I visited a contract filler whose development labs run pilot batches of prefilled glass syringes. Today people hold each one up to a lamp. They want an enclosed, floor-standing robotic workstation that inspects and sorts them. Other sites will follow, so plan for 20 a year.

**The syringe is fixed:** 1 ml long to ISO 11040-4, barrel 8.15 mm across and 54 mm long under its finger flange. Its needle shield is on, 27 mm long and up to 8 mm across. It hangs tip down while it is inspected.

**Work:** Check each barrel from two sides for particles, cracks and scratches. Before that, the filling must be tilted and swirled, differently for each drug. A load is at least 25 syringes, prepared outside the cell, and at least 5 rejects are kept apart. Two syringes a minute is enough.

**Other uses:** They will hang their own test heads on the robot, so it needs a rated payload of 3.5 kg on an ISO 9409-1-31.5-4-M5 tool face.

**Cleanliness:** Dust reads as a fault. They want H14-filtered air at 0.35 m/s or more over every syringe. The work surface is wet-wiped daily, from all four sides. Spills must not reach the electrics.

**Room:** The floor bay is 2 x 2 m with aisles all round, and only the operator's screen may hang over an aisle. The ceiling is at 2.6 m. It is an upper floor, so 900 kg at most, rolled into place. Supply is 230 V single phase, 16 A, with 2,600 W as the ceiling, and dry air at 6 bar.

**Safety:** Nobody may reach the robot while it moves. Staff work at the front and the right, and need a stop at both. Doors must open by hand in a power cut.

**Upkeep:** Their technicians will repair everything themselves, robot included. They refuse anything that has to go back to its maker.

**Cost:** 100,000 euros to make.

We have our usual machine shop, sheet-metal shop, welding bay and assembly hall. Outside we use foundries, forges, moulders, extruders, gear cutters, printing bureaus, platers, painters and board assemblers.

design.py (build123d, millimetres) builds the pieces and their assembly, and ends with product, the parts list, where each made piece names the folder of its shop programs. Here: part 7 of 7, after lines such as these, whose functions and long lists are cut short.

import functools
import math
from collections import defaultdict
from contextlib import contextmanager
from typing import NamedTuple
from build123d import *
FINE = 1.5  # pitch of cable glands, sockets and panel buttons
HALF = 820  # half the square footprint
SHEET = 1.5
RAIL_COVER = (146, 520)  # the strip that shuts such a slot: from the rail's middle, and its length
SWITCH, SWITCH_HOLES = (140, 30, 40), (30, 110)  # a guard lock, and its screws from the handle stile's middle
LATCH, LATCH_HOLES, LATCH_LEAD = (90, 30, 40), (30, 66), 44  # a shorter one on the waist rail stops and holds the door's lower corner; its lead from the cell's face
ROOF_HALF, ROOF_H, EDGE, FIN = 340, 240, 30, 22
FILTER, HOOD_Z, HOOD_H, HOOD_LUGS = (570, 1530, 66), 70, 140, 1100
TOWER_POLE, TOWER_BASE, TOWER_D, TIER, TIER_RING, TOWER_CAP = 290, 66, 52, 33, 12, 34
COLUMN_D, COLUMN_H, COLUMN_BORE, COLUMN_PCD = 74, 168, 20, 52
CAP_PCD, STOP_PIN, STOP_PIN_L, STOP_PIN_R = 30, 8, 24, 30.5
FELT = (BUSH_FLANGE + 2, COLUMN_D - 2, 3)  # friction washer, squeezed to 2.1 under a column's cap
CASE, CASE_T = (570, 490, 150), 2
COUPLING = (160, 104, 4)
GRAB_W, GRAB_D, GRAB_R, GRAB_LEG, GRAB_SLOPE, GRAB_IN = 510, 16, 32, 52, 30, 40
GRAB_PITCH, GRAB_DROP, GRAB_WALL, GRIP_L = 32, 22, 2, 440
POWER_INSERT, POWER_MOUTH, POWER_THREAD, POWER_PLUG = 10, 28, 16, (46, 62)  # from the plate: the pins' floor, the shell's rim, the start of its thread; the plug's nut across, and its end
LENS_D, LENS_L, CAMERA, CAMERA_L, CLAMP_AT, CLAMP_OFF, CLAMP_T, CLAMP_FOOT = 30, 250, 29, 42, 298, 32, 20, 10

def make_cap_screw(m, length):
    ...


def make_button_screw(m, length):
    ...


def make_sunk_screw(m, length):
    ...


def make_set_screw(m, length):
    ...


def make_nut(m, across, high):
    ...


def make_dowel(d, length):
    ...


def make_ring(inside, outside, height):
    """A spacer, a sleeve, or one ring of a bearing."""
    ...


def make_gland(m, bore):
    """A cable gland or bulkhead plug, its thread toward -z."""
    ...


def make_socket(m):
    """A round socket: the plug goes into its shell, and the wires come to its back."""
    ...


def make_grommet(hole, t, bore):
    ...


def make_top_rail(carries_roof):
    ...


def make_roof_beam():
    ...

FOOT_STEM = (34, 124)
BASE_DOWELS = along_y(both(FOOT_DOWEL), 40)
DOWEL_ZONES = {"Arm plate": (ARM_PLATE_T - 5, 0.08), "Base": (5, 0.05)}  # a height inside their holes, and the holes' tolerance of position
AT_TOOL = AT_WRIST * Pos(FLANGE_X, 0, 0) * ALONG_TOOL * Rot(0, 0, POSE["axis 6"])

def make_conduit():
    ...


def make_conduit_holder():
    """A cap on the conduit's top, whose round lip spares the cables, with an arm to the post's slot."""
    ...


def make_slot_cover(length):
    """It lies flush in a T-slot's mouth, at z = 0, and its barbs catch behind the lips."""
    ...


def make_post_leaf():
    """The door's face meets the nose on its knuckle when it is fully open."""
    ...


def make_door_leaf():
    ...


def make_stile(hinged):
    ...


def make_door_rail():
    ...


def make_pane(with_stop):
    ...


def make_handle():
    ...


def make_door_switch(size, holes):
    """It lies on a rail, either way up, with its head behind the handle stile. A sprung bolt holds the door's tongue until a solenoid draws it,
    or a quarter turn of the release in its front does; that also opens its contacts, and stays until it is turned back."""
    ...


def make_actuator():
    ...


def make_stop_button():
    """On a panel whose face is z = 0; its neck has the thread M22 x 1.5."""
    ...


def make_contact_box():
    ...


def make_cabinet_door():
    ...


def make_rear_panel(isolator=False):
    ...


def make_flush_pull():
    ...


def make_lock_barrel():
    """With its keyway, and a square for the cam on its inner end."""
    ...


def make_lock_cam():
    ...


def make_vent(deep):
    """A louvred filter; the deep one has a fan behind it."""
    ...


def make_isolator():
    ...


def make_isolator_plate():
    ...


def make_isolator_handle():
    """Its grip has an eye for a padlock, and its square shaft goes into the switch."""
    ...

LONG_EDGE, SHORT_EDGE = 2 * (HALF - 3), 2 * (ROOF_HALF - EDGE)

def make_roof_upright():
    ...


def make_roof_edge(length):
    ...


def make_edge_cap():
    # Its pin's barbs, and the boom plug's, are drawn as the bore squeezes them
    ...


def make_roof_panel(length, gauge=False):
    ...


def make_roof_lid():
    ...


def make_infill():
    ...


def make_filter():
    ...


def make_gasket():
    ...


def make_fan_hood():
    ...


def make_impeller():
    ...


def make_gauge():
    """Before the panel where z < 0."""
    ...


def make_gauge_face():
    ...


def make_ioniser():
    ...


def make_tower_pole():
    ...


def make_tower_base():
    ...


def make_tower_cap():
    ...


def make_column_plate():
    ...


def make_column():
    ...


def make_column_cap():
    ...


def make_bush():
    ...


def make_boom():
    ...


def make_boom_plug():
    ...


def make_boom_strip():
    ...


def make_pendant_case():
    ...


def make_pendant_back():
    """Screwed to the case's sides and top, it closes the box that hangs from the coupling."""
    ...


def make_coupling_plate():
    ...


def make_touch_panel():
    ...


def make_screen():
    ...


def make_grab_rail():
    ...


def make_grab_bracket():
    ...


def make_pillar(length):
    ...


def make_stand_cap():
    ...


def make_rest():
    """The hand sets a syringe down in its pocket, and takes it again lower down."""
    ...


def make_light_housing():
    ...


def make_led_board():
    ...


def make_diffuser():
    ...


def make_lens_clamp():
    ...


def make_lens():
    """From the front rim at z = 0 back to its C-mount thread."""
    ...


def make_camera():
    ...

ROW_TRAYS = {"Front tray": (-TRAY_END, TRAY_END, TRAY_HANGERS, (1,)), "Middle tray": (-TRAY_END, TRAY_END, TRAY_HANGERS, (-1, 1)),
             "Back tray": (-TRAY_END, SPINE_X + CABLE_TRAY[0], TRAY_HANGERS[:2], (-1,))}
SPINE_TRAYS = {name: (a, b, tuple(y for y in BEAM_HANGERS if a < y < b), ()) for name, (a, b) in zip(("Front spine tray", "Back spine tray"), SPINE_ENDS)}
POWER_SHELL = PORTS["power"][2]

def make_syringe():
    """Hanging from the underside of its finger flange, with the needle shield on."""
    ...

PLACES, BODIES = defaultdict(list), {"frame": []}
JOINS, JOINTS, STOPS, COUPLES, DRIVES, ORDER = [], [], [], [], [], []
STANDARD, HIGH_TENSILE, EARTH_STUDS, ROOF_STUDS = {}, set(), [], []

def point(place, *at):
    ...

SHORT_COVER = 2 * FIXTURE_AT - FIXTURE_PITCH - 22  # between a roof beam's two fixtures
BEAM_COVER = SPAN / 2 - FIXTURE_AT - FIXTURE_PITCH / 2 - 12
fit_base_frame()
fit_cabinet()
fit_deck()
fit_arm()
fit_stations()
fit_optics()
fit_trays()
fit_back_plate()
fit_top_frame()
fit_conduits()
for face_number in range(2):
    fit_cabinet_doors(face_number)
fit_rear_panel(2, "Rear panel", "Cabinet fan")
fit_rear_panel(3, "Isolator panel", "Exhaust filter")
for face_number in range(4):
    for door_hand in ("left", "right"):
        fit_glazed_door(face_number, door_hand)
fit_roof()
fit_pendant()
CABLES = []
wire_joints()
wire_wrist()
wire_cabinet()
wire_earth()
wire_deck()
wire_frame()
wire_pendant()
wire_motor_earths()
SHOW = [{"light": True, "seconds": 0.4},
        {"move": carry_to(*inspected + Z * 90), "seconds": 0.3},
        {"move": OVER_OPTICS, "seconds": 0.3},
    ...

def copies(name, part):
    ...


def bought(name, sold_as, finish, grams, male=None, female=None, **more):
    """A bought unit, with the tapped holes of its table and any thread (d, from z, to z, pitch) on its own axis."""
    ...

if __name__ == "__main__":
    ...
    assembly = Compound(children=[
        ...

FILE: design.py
        *copies("Stand cap", make_stand_cap()),  # Stand cap
        *copies("Syringe rest", make_rest()),  # Syringe rest
        *copies("Sunk screw M8x20", make_sunk_screw(8, 20)),  # Sunk screw M8x20
        *copies("Lens clamp", make_lens_clamp()),  # Lens clamp
        *copies("Lens", make_lens()),  # Lens
        *copies("Camera", make_camera()),  # Camera
        *copies("Cap screw M8x35", make_cap_screw(8, 35)),  # Cap screw M8x35
        *copies("Light housing", make_light_housing()),  # Light housing
        *copies("Lead grommet", make_ring(4, 6.2, 6)),  # Lead grommet
        *copies("Sunk screw M5x20", make_sunk_screw(5, 20)),  # Sunk screw M5x20
        *copies("LED board", make_led_board()),  # LED board
        *copies("Button screw M3x6", make_button_screw(3, 6)),  # Button screw M3x6
        *copies("Diffuser", make_diffuser()),  # Diffuser
        *copies("Cap screw M2.5x8", make_cap_screw(2.5, 8)),  # Cap screw M2.5x8
        *copies("Syringe", make_syringe()),  # Syringe
        *copies("Roof rail", make_top_rail(True)),  # Roof rail
        *copies("Roof beam", make_roof_beam()),  # Roof beam
        *copies("Top rail", make_top_rail(False)),  # Top rail
        *copies("Button screw M4x20", make_button_screw(4, 20)),  # Button screw M4x20
        *copies("Ioniser", make_ioniser()),  # Ioniser
        *copies("Door switch", make_door_switch(SWITCH, SWITCH_HOLES)),  # Door switch
        *copies("Door latch", make_door_switch(LATCH, LATCH_HOLES)),  # Door latch
        *copies("Cap screw M4x50", make_cap_screw(4, 50)),  # Cap screw M4x50
        *copies("Conduit", make_conduit()),  # Conduit
        *copies("Conduit holder", make_conduit_holder()),  # Conduit holder
        *copies("Rail slot cover", make_slot_cover(RAIL_COVER[1])),  # Rail slot cover
        *copies("Beam slot cover", make_slot_cover(BEAM_COVER)),  # Beam slot cover
        *copies("Short slot cover", make_slot_cover(SHORT_COVER)),  # Short slot cover
        *copies("Cap screw M4x55", make_cap_screw(4, 55)),  # Cap screw M4x55
        *copies("Roof upright", make_roof_upright()),  # Roof upright
        *copies("Cap screw M6x50", make_cap_screw(6, 50)),  # Cap screw M6x50
        *copies("Rear panel", make_rear_panel()),  # Rear panel
        *copies("Isolator panel", make_rear_panel(True)),  # Isolator panel
        *copies("Cabinet fan", make_vent(60)),  # Cabinet fan
        *copies("Isolator", make_isolator()),  # Isolator
        *copies("Isolator plate", make_isolator_plate()),  # Isolator plate
        *copies("Isolator handle", make_isolator_handle()),  # Isolator handle
        *copies("Exhaust filter", make_vent(20)),  # Exhaust filter
        *copies("Hinge stile", make_stile(True)),  # Hinge stile
        *copies("Door rail", make_door_rail()),  # Door rail
        *copies("Sunk screw M6x45", make_sunk_screw(6, 45)),  # Sunk screw M6x45
        *copies("Pane", make_pane(False)),  # Pane
        *copies("Handle stile", make_stile(False)),  # Handle stile
        *copies("Handle", make_handle()),  # Handle
        *copies("Button screw M6x16", make_button_screw(6, 16)),  # Button screw M6x16
        *copies("Switch actuator", make_actuator()),  # Switch actuator
        *copies("Sunk screw M4x10", make_sunk_screw(4, 10)),  # Sunk screw M4x10
        *copies("Post leaf", make_post_leaf()),  # Post leaf
        *copies("Door leaf", make_door_leaf()),  # Door leaf
        *copies("Sunk screw M4x20", make_sunk_screw(4, 20)),  # Sunk screw M4x20
        *copies("Stop pane", make_pane(True)),  # Stop pane
        *copies("Stop button", make_stop_button()),  # Stop button
        *copies("Legend disc", make_ring(22, 56, 1.5)),  # Legend disc
        *copies("Contact box", make_contact_box()),  # Contact box
        *copies("Cabinet door", make_cabinet_door()),  # Cabinet door
        *copies("Flush pull", make_flush_pull()),  # Flush pull
        *copies("Lock barrel", make_lock_barrel()),  # Lock barrel
        *copies("Lock cam", make_lock_cam()),  # Lock cam
        *copies("Nut M4", make_nut(4, 7, 3.2)),  # Nut M4
        *copies("Pillar 70", make_pillar(HOOD_Z)),  # Pillar 70
        *copies("Filter", make_filter()),  # Filter
        *copies("Filter gasket", make_gasket()),  # Filter gasket
        *copies("Fan hood", make_fan_hood()),  # Fan hood
        *copies("Impeller", make_impeller()),  # Impeller
        *copies("Gauge panel", make_roof_panel(SHORT_EDGE, True)),  # Gauge panel
        *copies("Gauge", make_gauge()),  # Gauge
        *copies("Gauge face", make_gauge_face()),  # Gauge face
        *copies("Roof side", make_roof_panel(2 * (HALF - EDGE))),  # Roof side
        *copies("Roof end", make_roof_panel(SHORT_EDGE)),  # Roof end
        *copies("Grommet", make_grommet(16.5, SHEET, 11)),  # Grommet
        *copies("Blind grommet", make_grommet(16.5, SHEET, 0)),  # Blind grommet
        *copies("Fan gland", make_gland(16, 6)),  # Fan gland
        *copies("Infill", make_infill()),  # Infill
        *copies("Tower pole", make_tower_pole()),  # Tower pole
        *copies("Tower base", make_tower_base()),  # Tower base
        *copies("Blue tier", make_ring(TOWER_D - 8, TOWER_D - 1, TIER)),  # Blue tier
        *copies("Green tier", make_ring(TOWER_D - 8, TOWER_D - 1, TIER)),  # Green tier
        *copies("Clear tier", make_ring(TOWER_D - 8, TOWER_D - 1, TIER)),  # Clear tier
        *copies("Tier ring", make_ring(TOWER_D - 8, TOWER_D, TIER_RING)),  # Tier ring
        *copies("Tower cap", make_tower_cap()),  # Tower cap
        *copies("Button screw M4x6", make_button_screw(4, 6)),  # Button screw M4x6
        *copies("Long edge", make_roof_edge(LONG_EDGE)),  # Long edge
        *copies("Edge cap", make_edge_cap()),  # Edge cap
        *copies("Short edge", make_roof_edge(SHORT_EDGE)),  # Short edge
        *copies("Roof lid", make_roof_lid()),  # Roof lid
        *copies("Button screw M6x45", make_button_screw(6, 45)),  # Button screw M6x45
        *copies("Column", make_column()),  # Column
        *copies("Stop pin", make_dowel(STOP_PIN, STOP_PIN_L)),  # Stop pin
        *copies("Column plate", make_column_plate()),  # Column plate
        *copies("Sunk screw M8x35", make_sunk_screw(8, 35)),  # Sunk screw M8x35
        *copies("Boom", make_boom()),  # Boom
        *copies("Bush", make_bush()),  # Bush
        *copies("Boom plug", make_boom_plug()),  # Boom plug
        *copies("Boom strip", make_boom_strip()),  # Boom strip
        *copies("Column cap", make_column_cap()),  # Column cap
        *copies("Friction washer", make_ring(*FELT)),  # Friction washer
        *copies("Sunk screw M4x16", make_sunk_screw(4, 16)),  # Sunk screw M4x16
        *copies("Pendant case", make_pendant_case()),  # Pendant case
        *copies("Coupling plate", make_coupling_plate()),  # Coupling plate
        *copies("Cable bush", make_ring(16, COLUMN_BORE + 0.6, 2 * COUPLING[2] + CASE_T)),  # Cable bush
        *copies("Grab bracket", make_grab_bracket()),  # Grab bracket
        *copies("Grab rail", make_grab_rail()),  # Grab rail
        *copies("Foam grip", make_ring(GRAB_D - 0.6, 25, GRIP_L)),  # Foam grip
        *copies("Set screw M5x6", make_set_screw(5, 6)),  # Set screw M5x6
        *copies("Service socket", make_socket(16)),  # Service socket
        *copies("Touch panel", make_touch_panel()),  # Touch panel
        *copies("Screen", make_screen()),  # Screen
        *copies("Pendant back", make_pendant_back()),  # Pendant back
    ])

    PROFILE, MACHINED, WRIST = ("aluminium 6063-T6", "#c6c9d0 aluminium"), ("aluminium 6061-T6", "aluminium"), ("aluminium 7075-T6", "aluminium")
    BRUSHED, PALE_STEEL, CAST, STEEL = ("stainless steel 304", "stainless steel"), ("mild steel S235", "#e4e5e6 paint"), ("aluminium A356", "white paint"), ("steel C45", "steel")
    made = {
        "Post": PROFILE,
        "Bottom rail": PROFILE,
        "Foot plate": PALE_STEEL,
        "Joining plate": PALE_STEEL,
        "Floor beam": PROFILE,
        "Half beam": PROFILE,
        "Centre plate": PALE_STEEL,
        "Cabinet floor": BRUSHED,
        "Back plate": ("galvanised steel DX51D", "zinc steel"),
        "Waist rail": PROFILE,
        "Deck beam": PROFILE,
        "Deck bearer": PALE_STEEL,
        "Deck leg": PROFILE,
        "Mullion": PROFILE,
        "Leg plate": BRUSHED,
        "Deck": MACHINED,
        "Arm plate": ("mild steel S235", "nickel"),
        "Base": CAST,
        "Motor housing 32": STEEL,
        "Rotor shaft": STEEL,
        "End cap": STEEL,
        "Encoder board": ("FR4", "green plastic"),
        "Bearing retainer": BRUSHED,
        "Edge bush": ("PA12", "white plastic"),
        "Cable tube": STEEL,
        "Short cable tube": STEEL,
        "Shoulder": CAST,
        "Upper arm": CAST,
        "Motor housing 25": STEEL,
        "Elbow": CAST,
        "Forearm": CAST,
        "Fork": WRIST,
        "Wrist body": WRIST,
        "Trunnion": WRIST,
        "Pitch cover": WRIST,
        "Input shaft": STEEL,
        "Servo housing": MACHINED,
        "Servo shield": MACHINED,
        "Servo shaft": STEEL,
        "Motor bracket 40": ("aluminium 5052-H32", "aluminium"),
        "Motor bracket 30": ("aluminium 5052-H32", "aluminium"),
        "Wrist cap": WRIST,
        "Tool flange": ("stainless steel 303", "stainless steel"),
        "Adapter": MACHINED,
        "Finger": MACHINED,
        "Jaw": ("acetal (POM)", "white plastic"),
        "Shoulder cover": ("PA12", "white paint"),
        "Elbow cover": ("PA12", "white paint"),
        "Arm cover": CAST,
        "Connector plate": MACHINED,
        "Station tray": BRUSHED,
        "Station window": ("acrylic", "#8fb4ff plastic"),
        "Station top": MACHINED,
        "Nest": ("acetal (POM)", "white plastic"),
        "Reject tray": BRUSHED,
        "Reject hood": BRUSHED,
        "Reject nest": ("acetal (POM)", "white plastic"),
        "Pedestal": BRUSHED,
        "Target frame": MACHINED,
        "Dark panel": ("steel DC01", "#4c4e5e paint"),
        "Stand": PROFILE,
        "Stand cap": MACHINED,
        "Syringe rest": ("acetal (POM)", "white plastic"),
        "Lens clamp": MACHINED,
        "Light housing": MACHINED,
        "LED board": ("FR4", "white plastic"),
        "Diffuser": ("acrylic", "#ff2a1a plastic"),
        "Roof rail": PROFILE,
        "Roof beam": PROFILE,
        "Top rail": PROFILE,
        "Conduit": BRUSHED,
        "Conduit holder": ("PA12", "light grey plastic"),
        "Roof upright": PROFILE,
        "Rear panel": BRUSHED,
        "Isolator panel": BRUSHED,
        "Hinge stile": PROFILE,
        "Door rail": PROFILE,
        "Pane": ("PC", "clear"),
        "Handle stile": PROFILE,
        "Stop pane": ("PC", "clear"),
        "Cabinet door": ("stainless steel 430", "stainless steel"),
        "Gauge panel": BRUSHED,
        "Roof side": BRUSHED,
        "Roof end": BRUSHED,
        "Infill": BRUSHED,
        "Long edge": PROFILE,
        "Short edge": PROFILE,
        "Roof lid": BRUSHED,
        "Column": MACHINED,
        "Column plate": PALE_STEEL,
        "Boom": PROFILE,
        "Boom strip": ("ABS", "black plastic"),
        "Column cap": MACHINED,
        "Pendant case": BRUSHED,
        "Coupling plate": BRUSHED,
        "Grab rail": BRUSHED,
        "Pendant back": BRUSHED,
    }
    units = {
        "Castor fork": bought("Castor fork", "swivel castor 70, 250 kg", "blackened steel", 450),
        "Castor wheel": bought("Castor wheel", "swivel castor 70, 250 kg", "black plastic", 150),
        "Levelling foot": bought("Levelling foot", "levelling foot M16 with rubber pad, 8 kN", "stainless steel", 380, male=(16, *FOOT_STEM[::-1])),
        "Thin nut M16": {"bought": "ISO4035 M16"},
        "Mains gland": bought("Mains gland", "cable gland M16 with strain relief", "nickel", 25, male=(16, 0, -8, FINE)),
        "Lock nut": bought("Lock nut", "lock nut M16 x 1.5", "nickel", 4, female=(16, 0, 4, FINE)),
        "Air inlet": bought("Air inlet", "bulkhead union M16 for 8 mm tube", "nickel", 25, male=(16, 0, -8, FINE)),
        "Toothed washer": bought("Toothed washer", "toothed lock washer DIN 6798 M5", "zinc steel", 0.3),
        "Earth lug": bought("Earth lug", "earth ring terminal M5", "tin", 0.8),
        "Nut M5": {"bought": "ISO4032 M5"},
        "Arm controller": bought("Arm controller", "six-axis robot controller 230 V 1700 W, drives 10 A peak, separate logic supply, six safe brake outputs, safe stop and safe axis limits", "light grey paint", 32000),
        "Vision computer": bought("Vision computer", "fanless vision computer 230 V 120 W", "dark grey paint", 5500),
        "Backup supply": bought("Backup supply", "uninterruptible supply 230 V 500 W", "black paint", 9000),
        "Clinch nut M4": {"bought": "CLINCH M4", "material": "hardened stainless steel A286", "finish": "stainless steel"},  # harder than the 304 that it is pressed into
        "Cable duct": bought("Cable duct", "slotted cable duct 40 x 50", "grey plastic", 250),
        "Riser duct": bought("Riser duct", "slotted cable duct 60 x 60", "grey plastic", 210),
        "Nut M6": {"bought": "ISO4032 M6"},
        **{name: bought(name, f"aluminium cable tray 100 x 35, cut to {end - start:g}", "aluminium", round(0.66 * (end - start))) for name, (start, end, *_) in {**ROW_TRAYS, **SPINE_TRAYS}.items()},
        "Hanger sleeve": bought("Hanger sleeve", "spacer sleeve 6.6 x 12 x 50", "aluminium", 11),
        "Lead gland": bought("Lead gland", "cable gland M16 with strain relief, for 4 mm", "nickel", 25, male=(16, 0, -8, FINE)),
        "DIN rail": bought("DIN rail", "top-hat rail EN 60715 35 x 7.5", "zinc steel", 170),
        "Main switch": bought("Main switch", "main switch and breaker 230 V 16 A, residual current 30 mA", "light grey plastic", 330),
        "Mains terminals": bought("Mains terminals", "terminal blocks 4 mm2 with earth terminals", "grey plastic", 150),
        "Branch breakers": bought("Branch breakers", "three circuit breakers 230 V 6 A", "light grey plastic", 360),
        "Power supply": bought("Power supply", "power supply 230 V to 24 V 10 A", "aluminium", 900),
        "Channel breaker": bought("Channel breaker", "four-channel electronic breaker 24 V", "light grey plastic", 180),
        "Light controller": bought("Light controller", "two-channel light controller 24 V 1 A", "black plastic", 300),
        "Ethernet switch": bought("Ethernet switch", "Ethernet switch with power for cameras 24 V", "dark grey plastic", 350),
        "Safety relay": bought("Safety relay", "two-channel safety relay 24 V", "red plastic", 190),
        "Standstill relay": bought("Standstill relay", "two-channel safety timer relay 24 V for guard locks", "red plastic", 190),
        "Contactor": bought("Contactor", "contactor 24 V coil, 230 V 18 A", "dark grey plastic", 480),
        "Input output station": bought("Input output station", "input and output station 24 V, 32 in, 32 out", "light grey plastic", 600),
        "Signal terminals": bought("Signal terminals", "terminal blocks 1.5 mm2", "grey plastic", 220),
        "Air set": bought("Air set", "air set: lockable valve, filter regulator, pressure switch, 10 bar", "light grey plastic", 700),
        "Valve block": bought("Valve block", "four-station 5/3 valve block 24 V", "light grey plastic", 600),
        "Stop strip": bought("Stop strip", "self-adhesive rubber strip 30 x 3", "black rubber", 45, material="rubber EPDM"),
        "Deck seal": bought("Deck seal", "self-adhesive closed-cell foam strip 10 x 1.5", "light grey plastic", 5, material="foam"),
        "Corner seal": bought("Corner seal", "cable sealing block 27 x 27 for a 20 mm conduit and a 4 mm lead", "light grey plastic", 16, material="rubber EPDM"),
        "Deck grommet 4": bought("Deck grommet 4", "split sealing grommet 30 for a 4 mm cable", "black rubber", 15, material="rubber EPDM"),
        "Deck grommet 6": bought("Deck grommet 6", "split sealing grommet 30 for a 6 mm cable", "black rubber", 15, material="rubber EPDM"),
        "Arm grommet": bought("Arm grommet", "split sealing grommet 70 for four cables", "black rubber", 68, material="rubber EPDM"),
        "Deck plug": bought("Deck plug", "blanking plug for a 30 mm hole", "black rubber", 5, material="rubber EPDM"),
        "Dowel 8x20": {"bought": "ISO2338 8x20"},
        "Dowel 6x16": {"bought": "ISO2338 6x16"},
        "Hard washer M8": bought("Hard washer M8", "hardened washer 8.4 x 19 x 3, 300 HV", "blackened steel", 5.4),
        "Hard washer M6": bought("Hard washer M6", "hardened washer 6.4 x 14 x 2, 300 HV", "blackened steel", 1.9),
        "Harness clip": bought("Harness clip", "rubber-lined P-clip, cable clamp for a 16 mm bundle", "zinc steel", 8),
        "Harness grip 16": bought("Harness grip 16", "slit strain relief grommet 24 for a 16 mm bundle", "black rubber", 2.7, material="rubber NBR"),
        "Harness grip 13": bought("Harness grip 13", "slit strain relief grommet 24 for a 13 mm bundle", "black rubber", 3.3, material="rubber NBR"),
        "Snap ring": bought("Snap ring", "snap ring without lugs for a 30 shaft, 1.5 thick", "blackened steel", 2.6),
        "Bearing 6806 inner": bought("Bearing 6806 inner", "sealed ball bearing 6806, 30 x 42 x 7, clearance C3", "steel", 10),
        "Bearing 6806 outer": bought("Bearing 6806 outer", "sealed ball bearing 6806, 30 x 42 x 7, clearance C3", "steel", 15),
        "Stator 26": bought("Stator 26", "frameless servo motor 68 x 26, 36 long over its windings, 400 W", "copper", 440),
        "Rotor 26": bought("Rotor 26", "frameless servo motor 68 x 26, 36 long over its windings, 400 W", "blackened steel", 120),
        "Wave washer": bought("Wave washer", "bearing preload wave washer 35 x 41.5 x 0.3, 90 N as fitted", "blackened steel", 0.8, flexible=True),
        "Shaft seal": bought("Shaft seal", "rotary lip seal 30 x 40 x 4", "black rubber", 3.5, material="rubber FKM"),
        "Tube seal": bought("Tube seal", "rotary lip seal 20 x 26 x 4", "black rubber", 1.5, material="rubber FKM"),
        "Key": bought("Key", "parallel key DIN 6885 A 3 x 3 x 6", "steel", 0.4),
        "Brake": bought("Brake", "spring-applied brake 24 V 7 W, 2 N m", "blackened steel", 400),
        "Brake disc": bought("Brake disc", "spring-applied brake 24 V 7 W, 2 N m", "steel", 50),
        "Circlip": bought("Circlip", "circlip DIN 471, 28 x 1.5", "blackened steel", 3),
        "Encoder ring": bought("Encoder ring", "magnetic encoder ring 28 x 44, magnetised across", "blackened steel", 34),
        "Spacer": bought("Spacer", "spacer sleeve 3.2 x 6 x 8", "brass", 1.4),
        "Toothed washer M3": bought("Toothed washer M3", "toothed lock washer DIN 6798 M3", "zinc steel", 0.1),
        "Earth lug M3": bought("Earth lug M3", "earth ring terminal M3", "tin", 0.2),
        "Motor socket": bought("Motor socket", "keyed plug and socket, 6 poles, 250 V 8.5 A", "black plastic", 2),
        "Motor plug": bought("Motor plug", "keyed plug and socket, 6 poles, 250 V 8.5 A", "black plastic", 1.5),
        "Roller ring 32": bought("Roller ring 32", "strain wave reducer size 32, 100:1, with crossed-roller output", "steel", 1340),
        "Circular spline 32": bought("Circular spline 32", "strain wave reducer size 32, 100:1, with crossed-roller output", "steel", 1400),
        "Output ring 32": bought("Output ring 32", "strain wave reducer size 32, 100:1, with crossed-roller output", "steel", 700),
        "Flexspline 32": bought("Flexspline 32", "strain wave reducer size 32, 100:1, with crossed-roller output", "steel", 90),
        "Wave generator 32": bought("Wave generator 32", "strain wave reducer size 32, 100:1, with crossed-roller output", "steel", 220),
        "O-ring 32": {"bought": "ORING 95x1.5"},
        "Lip seal 32": bought("Lip seal 32", "rotary lip seal 120 x 140 x 8", "black rubber", 45, material="rubber NBR"),
        "Roller ring 25": bought("Roller ring 25", "strain wave reducer size 25, 50:1, with crossed-roller output", "steel", 620),
        "Circular spline 25": bought("Circular spline 25", "strain wave reducer size 25, 50:1, with crossed-roller output", "steel", 620),
        "Output ring 25": bought("Output ring 25", "strain wave reducer size 25, 50:1, with crossed-roller output", "steel", 330),
        "Flexspline 25": bought("Flexspline 25", "strain wave reducer size 25, 50:1, with crossed-roller output", "steel", 45),
        "Wave generator 25": bought("Wave generator 25", "strain wave reducer size 25, 50:1, with crossed-roller output", "steel", 115),
        "O-ring 25": {"bought": "ORING 77x1.5"},
        "O-ring 17": {"bought": "ORING 46x1"},
        "Pitch seal": bought("Pitch seal", "rotary lip seal 10 x 16 x 4", "black rubber", 0.7, material="rubber FKM"),
        "Lip seal 25": bought("Lip seal 25", "rotary lip seal 90 x 110 x 8", "black rubber", 35, material="rubber NBR"),
        "Dowel 4x12": {"bought": "ISO2338 4x12"},
        "Air outlet": bought("Air outlet", "conduit elbow M16", "black plastic", 60, male=(16, 0, -7, FINE)),
        "Pitch reducer case": bought("Pitch reducer case", "flat strain wave reducer size 17, 80:1, with crossed-roller output", "steel", 215),
        "Pitch flexspline": bought("Pitch flexspline", "flat strain wave reducer size 17, 80:1, with crossed-roller output", "steel", 105),
        "Pitch wave generator": bought("Pitch wave generator", "flat strain wave reducer size 17, 80:1, with crossed-roller output", "steel", 45),
        "Pulley": bought("Pulley", "timing pulley HTD 3M, 24 teeth", "aluminium", 9),
        "Gearbox case": bought("Gearbox case", "strain wave reducer size 11, 50:1, with input shaft and four-point output bearing", "steel", 130),
        "Gearbox input": bought("Gearbox input", "strain wave reducer size 11, 50:1, with input shaft and four-point output bearing", "steel", 20),
        "Gearbox output": bought("Gearbox output", "strain wave reducer size 11, 50:1, with input shaft and four-point output bearing", "steel", 90),
        "Mitre gear": bought("Mitre gear", "hardened mitre gear, module 0.6, 20 teeth, bore 5", "steel", 4),
        "Bearing 6810 inner": bought("Bearing 6810 inner", "sealed ball bearing 6810, 50 x 65 x 7", "steel", 20),
        "Bearing 6810 outer": bought("Bearing 6810 outer", "sealed ball bearing 6810, 50 x 65 x 7", "steel", 32),
        "Bearing 696 inner": {"bought": "BEARING 696"},
        "Bearing 696 outer": {"bought": "BEARING 696"},
        "Bearing MR126 inner": bought("Bearing MR126 inner", "sealed ball bearing MR126, 6 x 12 x 4", "steel", 0.6),
        "Bearing MR126 outer": bought("Bearing MR126 outer", "sealed ball bearing MR126, 6 x 12 x 4", "steel", 1.2),
        "Shim": bought("Shim", "shim ring 6 x 8 x 0.5", "steel", 0.1),
        "Servo stator": bought("Servo stator", "frameless servo motor 38 x 12, 100 W", "copper", 75),
        "Servo rotor": bought("Servo rotor", "frameless servo motor 38 x 12, 100 W", "blackened steel", 25),
        "Servo brake": bought("Servo brake", "thin spring-applied brake 24 V 4 W, 0.14 N m", "blackened steel", 85),
        "Servo brake disc": bought("Servo brake disc", "thin spring-applied brake 24 V 4 W, 0.14 N m", "steel", 6),
        "Servo encoder": bought("Servo encoder", "multi-turn absolute kit encoder 17 bit, RS-485, 24 V, battery-backed", "black plastic", 15),
        "Servo encoder hub": bought("Servo encoder hub", "multi-turn absolute kit encoder 17 bit, RS-485, 24 V, battery-backed", "steel", 4),
        "Belt 291": bought("Belt 291", "timing belt HTD 291-3M-6", "black rubber", 4, material="rubber CR"),
        "Belt 384": bought("Belt 384", "timing belt HTD 384-3M-6", "black rubber", 5, material="rubber CR"),
        "Dowel 3x8": {"bought": "ISO2338 3x8"},
        "Dowel 5x10": {"bought": "ISO2338 5x10"},
        "Gripper body": bought("Gripper body", "parallel gripper, double-acting air cylinder with rack and pinion, bore 12, stroke 16", "aluminium", 125),
        "Gripper pinion": bought("Gripper pinion", "parallel gripper, double-acting air cylinder with rack and pinion, bore 12, stroke 16", "steel", 0.7),
        "Gripper slide": bought("Gripper slide", "parallel gripper, double-acting air cylinder with rack and pinion, bore 12, stroke 16", "stainless steel", 15),
        "Elbow fitting": bought("Elbow fitting", "45 degree push-in elbow M5 for 4 mm tube", "light grey plastic", 4, male=(5, 0, -3.5)),
        "Dowel 2x6": {"bought": "ISO2338 2x6"},
        "Arm lamp": bought("Arm lamp", "amber signal lamp 24 V 0.5 W", "#e8901a plastic", 15, male=(16, 0, -7, FINE)),
        "Power socket": bought("Power socket", "keyed power socket size M40 with square flange, 19 poles, 400 V 15 A", "nickel", 190, male=(POWER_SHELL, POWER_MOUTH, POWER_THREAD, FINE)),
        "Power plug": bought("Power plug", "keyed power plug size M40 with coupling nut, 19 poles, 400 V 15 A", "nickel", 280, female=(POWER_SHELL, POWER_THREAD, POWER_MOUTH, FINE)),
        "Signal socket": bought("Signal socket", "keyed signal socket M16, 19 poles", "nickel", 35, male=(16, 0, -8, FINE)),
        "Air union": bought("Air union", "push-in union M8 for 4 mm tube", "nickel", 6, male=(8, 0, -8, 1)),
        "Brake release": bought("Brake release", "six-way selector with push button 24 V, thread M16", "black plastic", 20, male=(16, 0, -8, FINE)),
        "Encoder battery": bought("Encoder battery", "panel battery holder M20 with a 3 V primary cell CR2 and fuse", "black plastic", 22, male=(20, 0, -8, FINE)),
        "Pillar 195": bought("Pillar 195", "hexagon spacer M6 x 195, male and female", "aluminium", 78, male=(6, 0, -10)),
        "Lamp bar": bought("Lamp bar", "blue LED bar 24 V 5 W", "#6f8cff plastic", 180),
        "Nest pin": bought("Nest pin", "locating pin 6 with thread M4", "stainless steel", 2.5, male=(4, 0, -6)),
        "Pillar 190": bought("Pillar 190", "hexagon spacer M6 x 190, male and female", "aluminium", 76, male=(6, 0, -10)),
        "Code reader": bought("Code reader", "code reader 24 V 5 W", "#3a3a48 paint", 700),
        "Reader display": bought("Reader display", "code reader 24 V 5 W", "white plastic", 5),
        "Pillar 90": bought("Pillar 90", "hexagon spacer M6 x 90, male and female", "aluminium", 36, male=(6, 0, -10)),
        "Stage": bought("Stage", "two-axis hand stage 80 x 80", "black paint", 850),
        "Lens": bought("Lens", "telecentric lens, C-mount, 95 mm working distance", "black paint", 380, male=(25.4, LENS_L, LENS_L + 4, 0.794)),
        "Camera": bought("Camera", "Ethernet camera 29 x 29, C-mount, 3 W", "#a02028 paint", 90, female=(25.4, 0, 10, 0.794)),
        "Lead grommet": bought("Lead grommet", "cable sleeve 4 x 6", "black rubber", 0.15, material="rubber EPDM"),
        "Syringe": bought("Syringe", "glass syringe 1 ml long, ISO 11040-4", "clear", 4, material="glass", prop=True),
        "Ioniser": bought("Ioniser", "ionising bar 24 V 4 W", "black plastic", 500),
        "Door switch": bought("Door switch", "two-channel guard lock, sprung bolt, released by a 24 V 3 W solenoid or its auxiliary release, 1400 N", "dark grey plastic", 260),
        "Door latch": bought("Door latch", "solenoid door lock, sprung bolt, released by 24 V 2 W or its auxiliary release, 1000 N", "light grey plastic", 170),
        **{name: bought(name, f"snap-in cover strip for an 8 mm slot, cut to {length:g}", "#c3c6cc plastic", round(0.012 * length, 1), material="PP", flexible=True)
           for name, length in (("Rail slot cover", RAIL_COVER[1]), ("Beam slot cover", BEAM_COVER), ("Short slot cover", SHORT_COVER))},
        "Cabinet fan": bought("Cabinet fan", "filter fan 24 V 5 W, 125 cut-out", "light grey plastic", 450),
        "Isolator": bought("Isolator", "load-break switch 230 V 25 A, two poles and an auxiliary contact", "dark grey plastic", 180),
        "Isolator plate": bought("Isolator plate", "padlockable switch handle, red on yellow", "yellow plastic", 20),
        "Isolator handle": bought("Isolator handle", "padlockable switch handle, red on yellow", "red plastic", 30),
        "Exhaust filter": bought("Exhaust filter", "exhaust filter, 125 cut-out", "light grey plastic", 180),
        "Handle": bought("Handle", "bow handle 100, polyamide", "black plastic", 40),
        "Switch actuator": bought("Switch actuator", "tongue actuator for the guard lock", "stainless steel", 28),
        "Post leaf": bought("Post leaf", "leaf hinge 96 with a stop at 110 degrees", "#b4b7bc paint", 65),
        "Door leaf": bought("Door leaf", "leaf hinge 96 with a stop at 110 degrees", "#b4b7bc paint", 60),
        "Stop button": bought("Stop button", "emergency stop button 22 mm", "red plastic", 35, male=(22, 0, -16, FINE)),
        "Legend disc": bought("Legend disc", "emergency stop button 22 mm", "yellow plastic", 3),
        "Contact box": bought("Contact box", "contact box for a stop button, two break contacts 24 V", "light grey plastic", 70, female=(22, 0, -16, FINE)),
        "Flush pull": bought("Flush pull", "flush latch 60 x 122, clip-in, with key lock", "#2c2c30 paint", 180),
        "Lock barrel": bought("Lock barrel", "flush latch 60 x 122, clip-in, with key lock", "blackened steel", 40),
        "Lock cam": bought("Lock cam", "cam 51 for a key lock, square 7", "zinc steel", 20),
        "Nut M4": {"bought": "ISO4032 M4"},
        "Pillar 70": bought("Pillar 70", "hexagon spacer M6 x 70, male and female", "aluminium", 28, male=(6, 0, -10)),
        "Filter": bought("Filter", "H14 filter 570 x 1530 x 66 with gasket", "white plastic", 8800),
        "Filter gasket": bought("Filter gasket", "H14 filter 570 x 1530 x 66 with gasket", "dark grey rubber", 60, material="foam"),
        "Fan hood": bought("Fan hood", "fan hood 230 V 130 W, 1250 m3/h", "aluminium", 12000),
        "Impeller": bought("Impeller", "fan hood 230 V 130 W, 1250 m3/h", "black plastic", 3500),
        "Gauge": bought("Gauge", "differential pressure gauge 500 Pa", "#3c3c48 paint", 480),
        "Gauge face": bought("Gauge face", "differential pressure gauge 500 Pa", "white plastic", 10),
        "Grommet": bought("Grommet", "snap-in cable grommet 16.5", "black rubber", 2, material="rubber EPDM"),
        "Blind grommet": bought("Blind grommet", "snap-in blind grommet 16.5", "black rubber", 2, material="rubber EPDM"),
        "Fan gland": bought("Fan gland", "cable gland M16 with strain relief, for 6 mm", "nickel", 25, male=(16, 0, -8, FINE)),
        "Tower pole": bought("Tower pole", "signal tower 24 V 4 W, four tiers, on its pole", "aluminium", 150, male=(16, 0, -14, FINE)),
        "Tower base": bought("Tower base", "signal tower 24 V 4 W, four tiers, on its pole", "black plastic", 70),
        "Blue tier": bought("Blue tier", "signal tower 24 V 4 W, four tiers, on its pole", "#1e8fe0 plastic", 35),
        "Green tier": bought("Green tier", "signal tower 24 V 4 W, four tiers, on its pole", "#12c060 plastic", 35),
        "Clear tier": bought("Clear tier", "signal tower 24 V 4 W, four tiers, on its pole", "#dfe3ea plastic", 35),
        "Tier ring": bought("Tier ring", "signal tower 24 V 4 W, four tiers, on its pole", "black plastic", 8),
        "Tower cap": bought("Tower cap", "signal tower 24 V 4 W, four tiers, on its pole", "black plastic", 40),
        "Edge cap": bought("Edge cap", "barbed profile end cap 30 x 30", "#c3c6cc plastic", 3),
        "Stop pin": bought("Stop pin", "hardened and ground pin ISO 8734, 8 x 24", "steel", 9.4),
        "Bush": bought("Bush", "flanged PTFE-lined plain bush 40 x 44", "bronze", 18),
        "Boom plug": bought("Boom plug", "barbed tube end plug 80 x 60", "#c3c6cc plastic", 20),
        "Friction washer": bought("Friction washer", "self-adhesive hard felt washer 54 x 72 x 3", "light grey plastic", 2, material="felt"),
        "Cable bush": bought("Cable bush", "cable sleeve 16 x 20", "black rubber", 1.5, material="rubber EPDM"),
        "Grab bracket": bought("Grab bracket", "handle end bracket for 16 tube", "black plastic", 120),
        "Foam grip": bought("Foam grip", "foam grip 16 x 25", "black rubber", 40, material="foam"),
        "Service socket": bought("Service socket", "panel USB socket M16", "black plastic", 10, male=(16, 0, -8, FINE)),
        "Touch panel": bought("Touch panel", "touch monitor 21.5 inch, 24 V 35 W", "#85847c paint", 6500),
        "Screen": bought("Screen", "touch monitor 21.5 inch, 24 V 35 W", "#3d5560 plastic", 500),
    }
    product = {
        "name": "Robot-aided syringe inspection cell",
        "yearly": 20,
        # The blackened screws are of class 12.9. All screws in the arm are set with thread-locker, which no join names
        "pieces": {**{name: {"folder": name.lower().replace(" ", "_"), "material": material, "finish": finish} for name, (material, finish) in made.items()},
                   **units, **{name: {"bought": standard, "finish": "blackened steel" if name in HIGH_TENSILE else "stainless steel"} for name, standard in STANDARD.items()}},
        "bodies": BODIES,
        "joins": JOINS,
        "joints": JOINTS,
        "stops": STOPS,
        "couples": COUPLES,
        "drives": DRIVES,
        "tools": [{"on": "Tool flange-1", "at": point(AT_TOOL), "payload_kg": 3.5}],
        # Rails
        #   230 V 16 A, mains gland > lockable isolator in the left panel > main switch with breaker and 30 mA trip > terminals >
        #       both contactors > the arm controller's drives, capped at 7 A;
        #       terminals > three 6 A breakers: fan hood 0.6 A, backup supply 2.2 A, 24 V supply 1.2 A.
        #       Backup supply > computer, and the controller's logic, which so stays on at every stop. The isolator's auxiliary contact shuts it off.
        #       Each of these cables has live, neutral and earth cores, and is drawn as one line to the module that switches it
        #   Earth, from the terminals: a wire each to back plate, floor, deck, two rear panels, four cabinet doors and both infills; from the fan's
        #       hood to the roof end. Profiles are tapped after anodising, so the screws of these sheets bond them through bare threads.
        #       The arm: a core of its power cable > the socket's middle pin > the fourth core of each motor's lead (0.5 mm2, to the wrist 0.34) >
        #       the sixth pole of its plug > a lug on the motor, whose screws bond the link that carries it. No bond passes a bearing.
        #   24 V 10 A, power supply > four-channel breaker: safety relays, contactors, guard locks and latches 3 A; input and output station,
        #       valves, tower, lamps, ioniser and cabinet fan 3 A; Ethernet switch, cameras, reader and light controller 2 A; touch panel 1.5 A.
        #   24 V 3 A, the controller's logic supply > signal socket: six brakes 1.5 A; the bus, with six encoders and the arm's lamp, 0.2 A.
        #   3 V, encoder battery in the arm's base > the bus's fifth core > the six turn counters, 0.1 mA while the cell is off.
        #   Air 6 bar, air set outside the left panel, at 2 bar for 20 N a jaw > air inlet > 5/3 valve, closed in the middle > two 4 mm tubes through
        #       the arm > gripper. The passages lie in bought units and tubes, so spec lists no flows
        # Drivers and inputs
        #   Motors 1 to 6: the controller's six drives (10 A peak) > M40 plug and socket, 400 V 15 A > one orange lead each > the motor's plug;
        #       peaks 8 A, in the wrist 2.7 A.
        #   Brakes 1 to 6: the controller's six two-channel brake outputs > signal socket > one black pair each > the motor's plug.
        #       With the drives off, the release on the arm's base opens the chosen brake for as long as it is pressed.
        #   Encoders 1 to 4: the joint's board reads its ring and counts its turns, also on the battery. Encoders 5 and 6: multi-turn kits.
        #       The green RS-485 bus runs from one to the next at 8 Mbit/s: one call latches all six, and they have answered in 50 microseconds.
        #       Arm lamp: board 3, lit while the drives are on.
        #   Three stop buttons and eight guard locks: two channels each > signal terminals > two safety relays. These order a braked stop, and after
        #       0.5 s drop the contactors, safe torque off and the brake outputs. The standstill relay frees the doors 1 s after the contactors open.
        #       Each door's latch is freed with its lock, over its own lead. Without power, a hex key through the door's rails releases both;
        #       that opens the lock's channels, so the cell can't start until it is turned back.
        #   Backlights: light controller. Cameras and reader: Ethernet switch, with power. Valves, pressure switch, tower, lamps, ioniser
        #       and cabinet fan: input and output station. Touch panel: signal terminals and computer.
        "cables": CABLES,
        "tolerances": {name: {"features": [{"at": [*spot, z], "size": "H7", "position": zone} for spot in BASE_DOWELS]} for name, (z, zone) in DOWEL_ZONES.items()},
        "order": ORDER,
        "show": SHOW,
        "spec": {"size": [None, None, 2360], "grams": 700000, "volts": 230, "watts": 2600},
    }
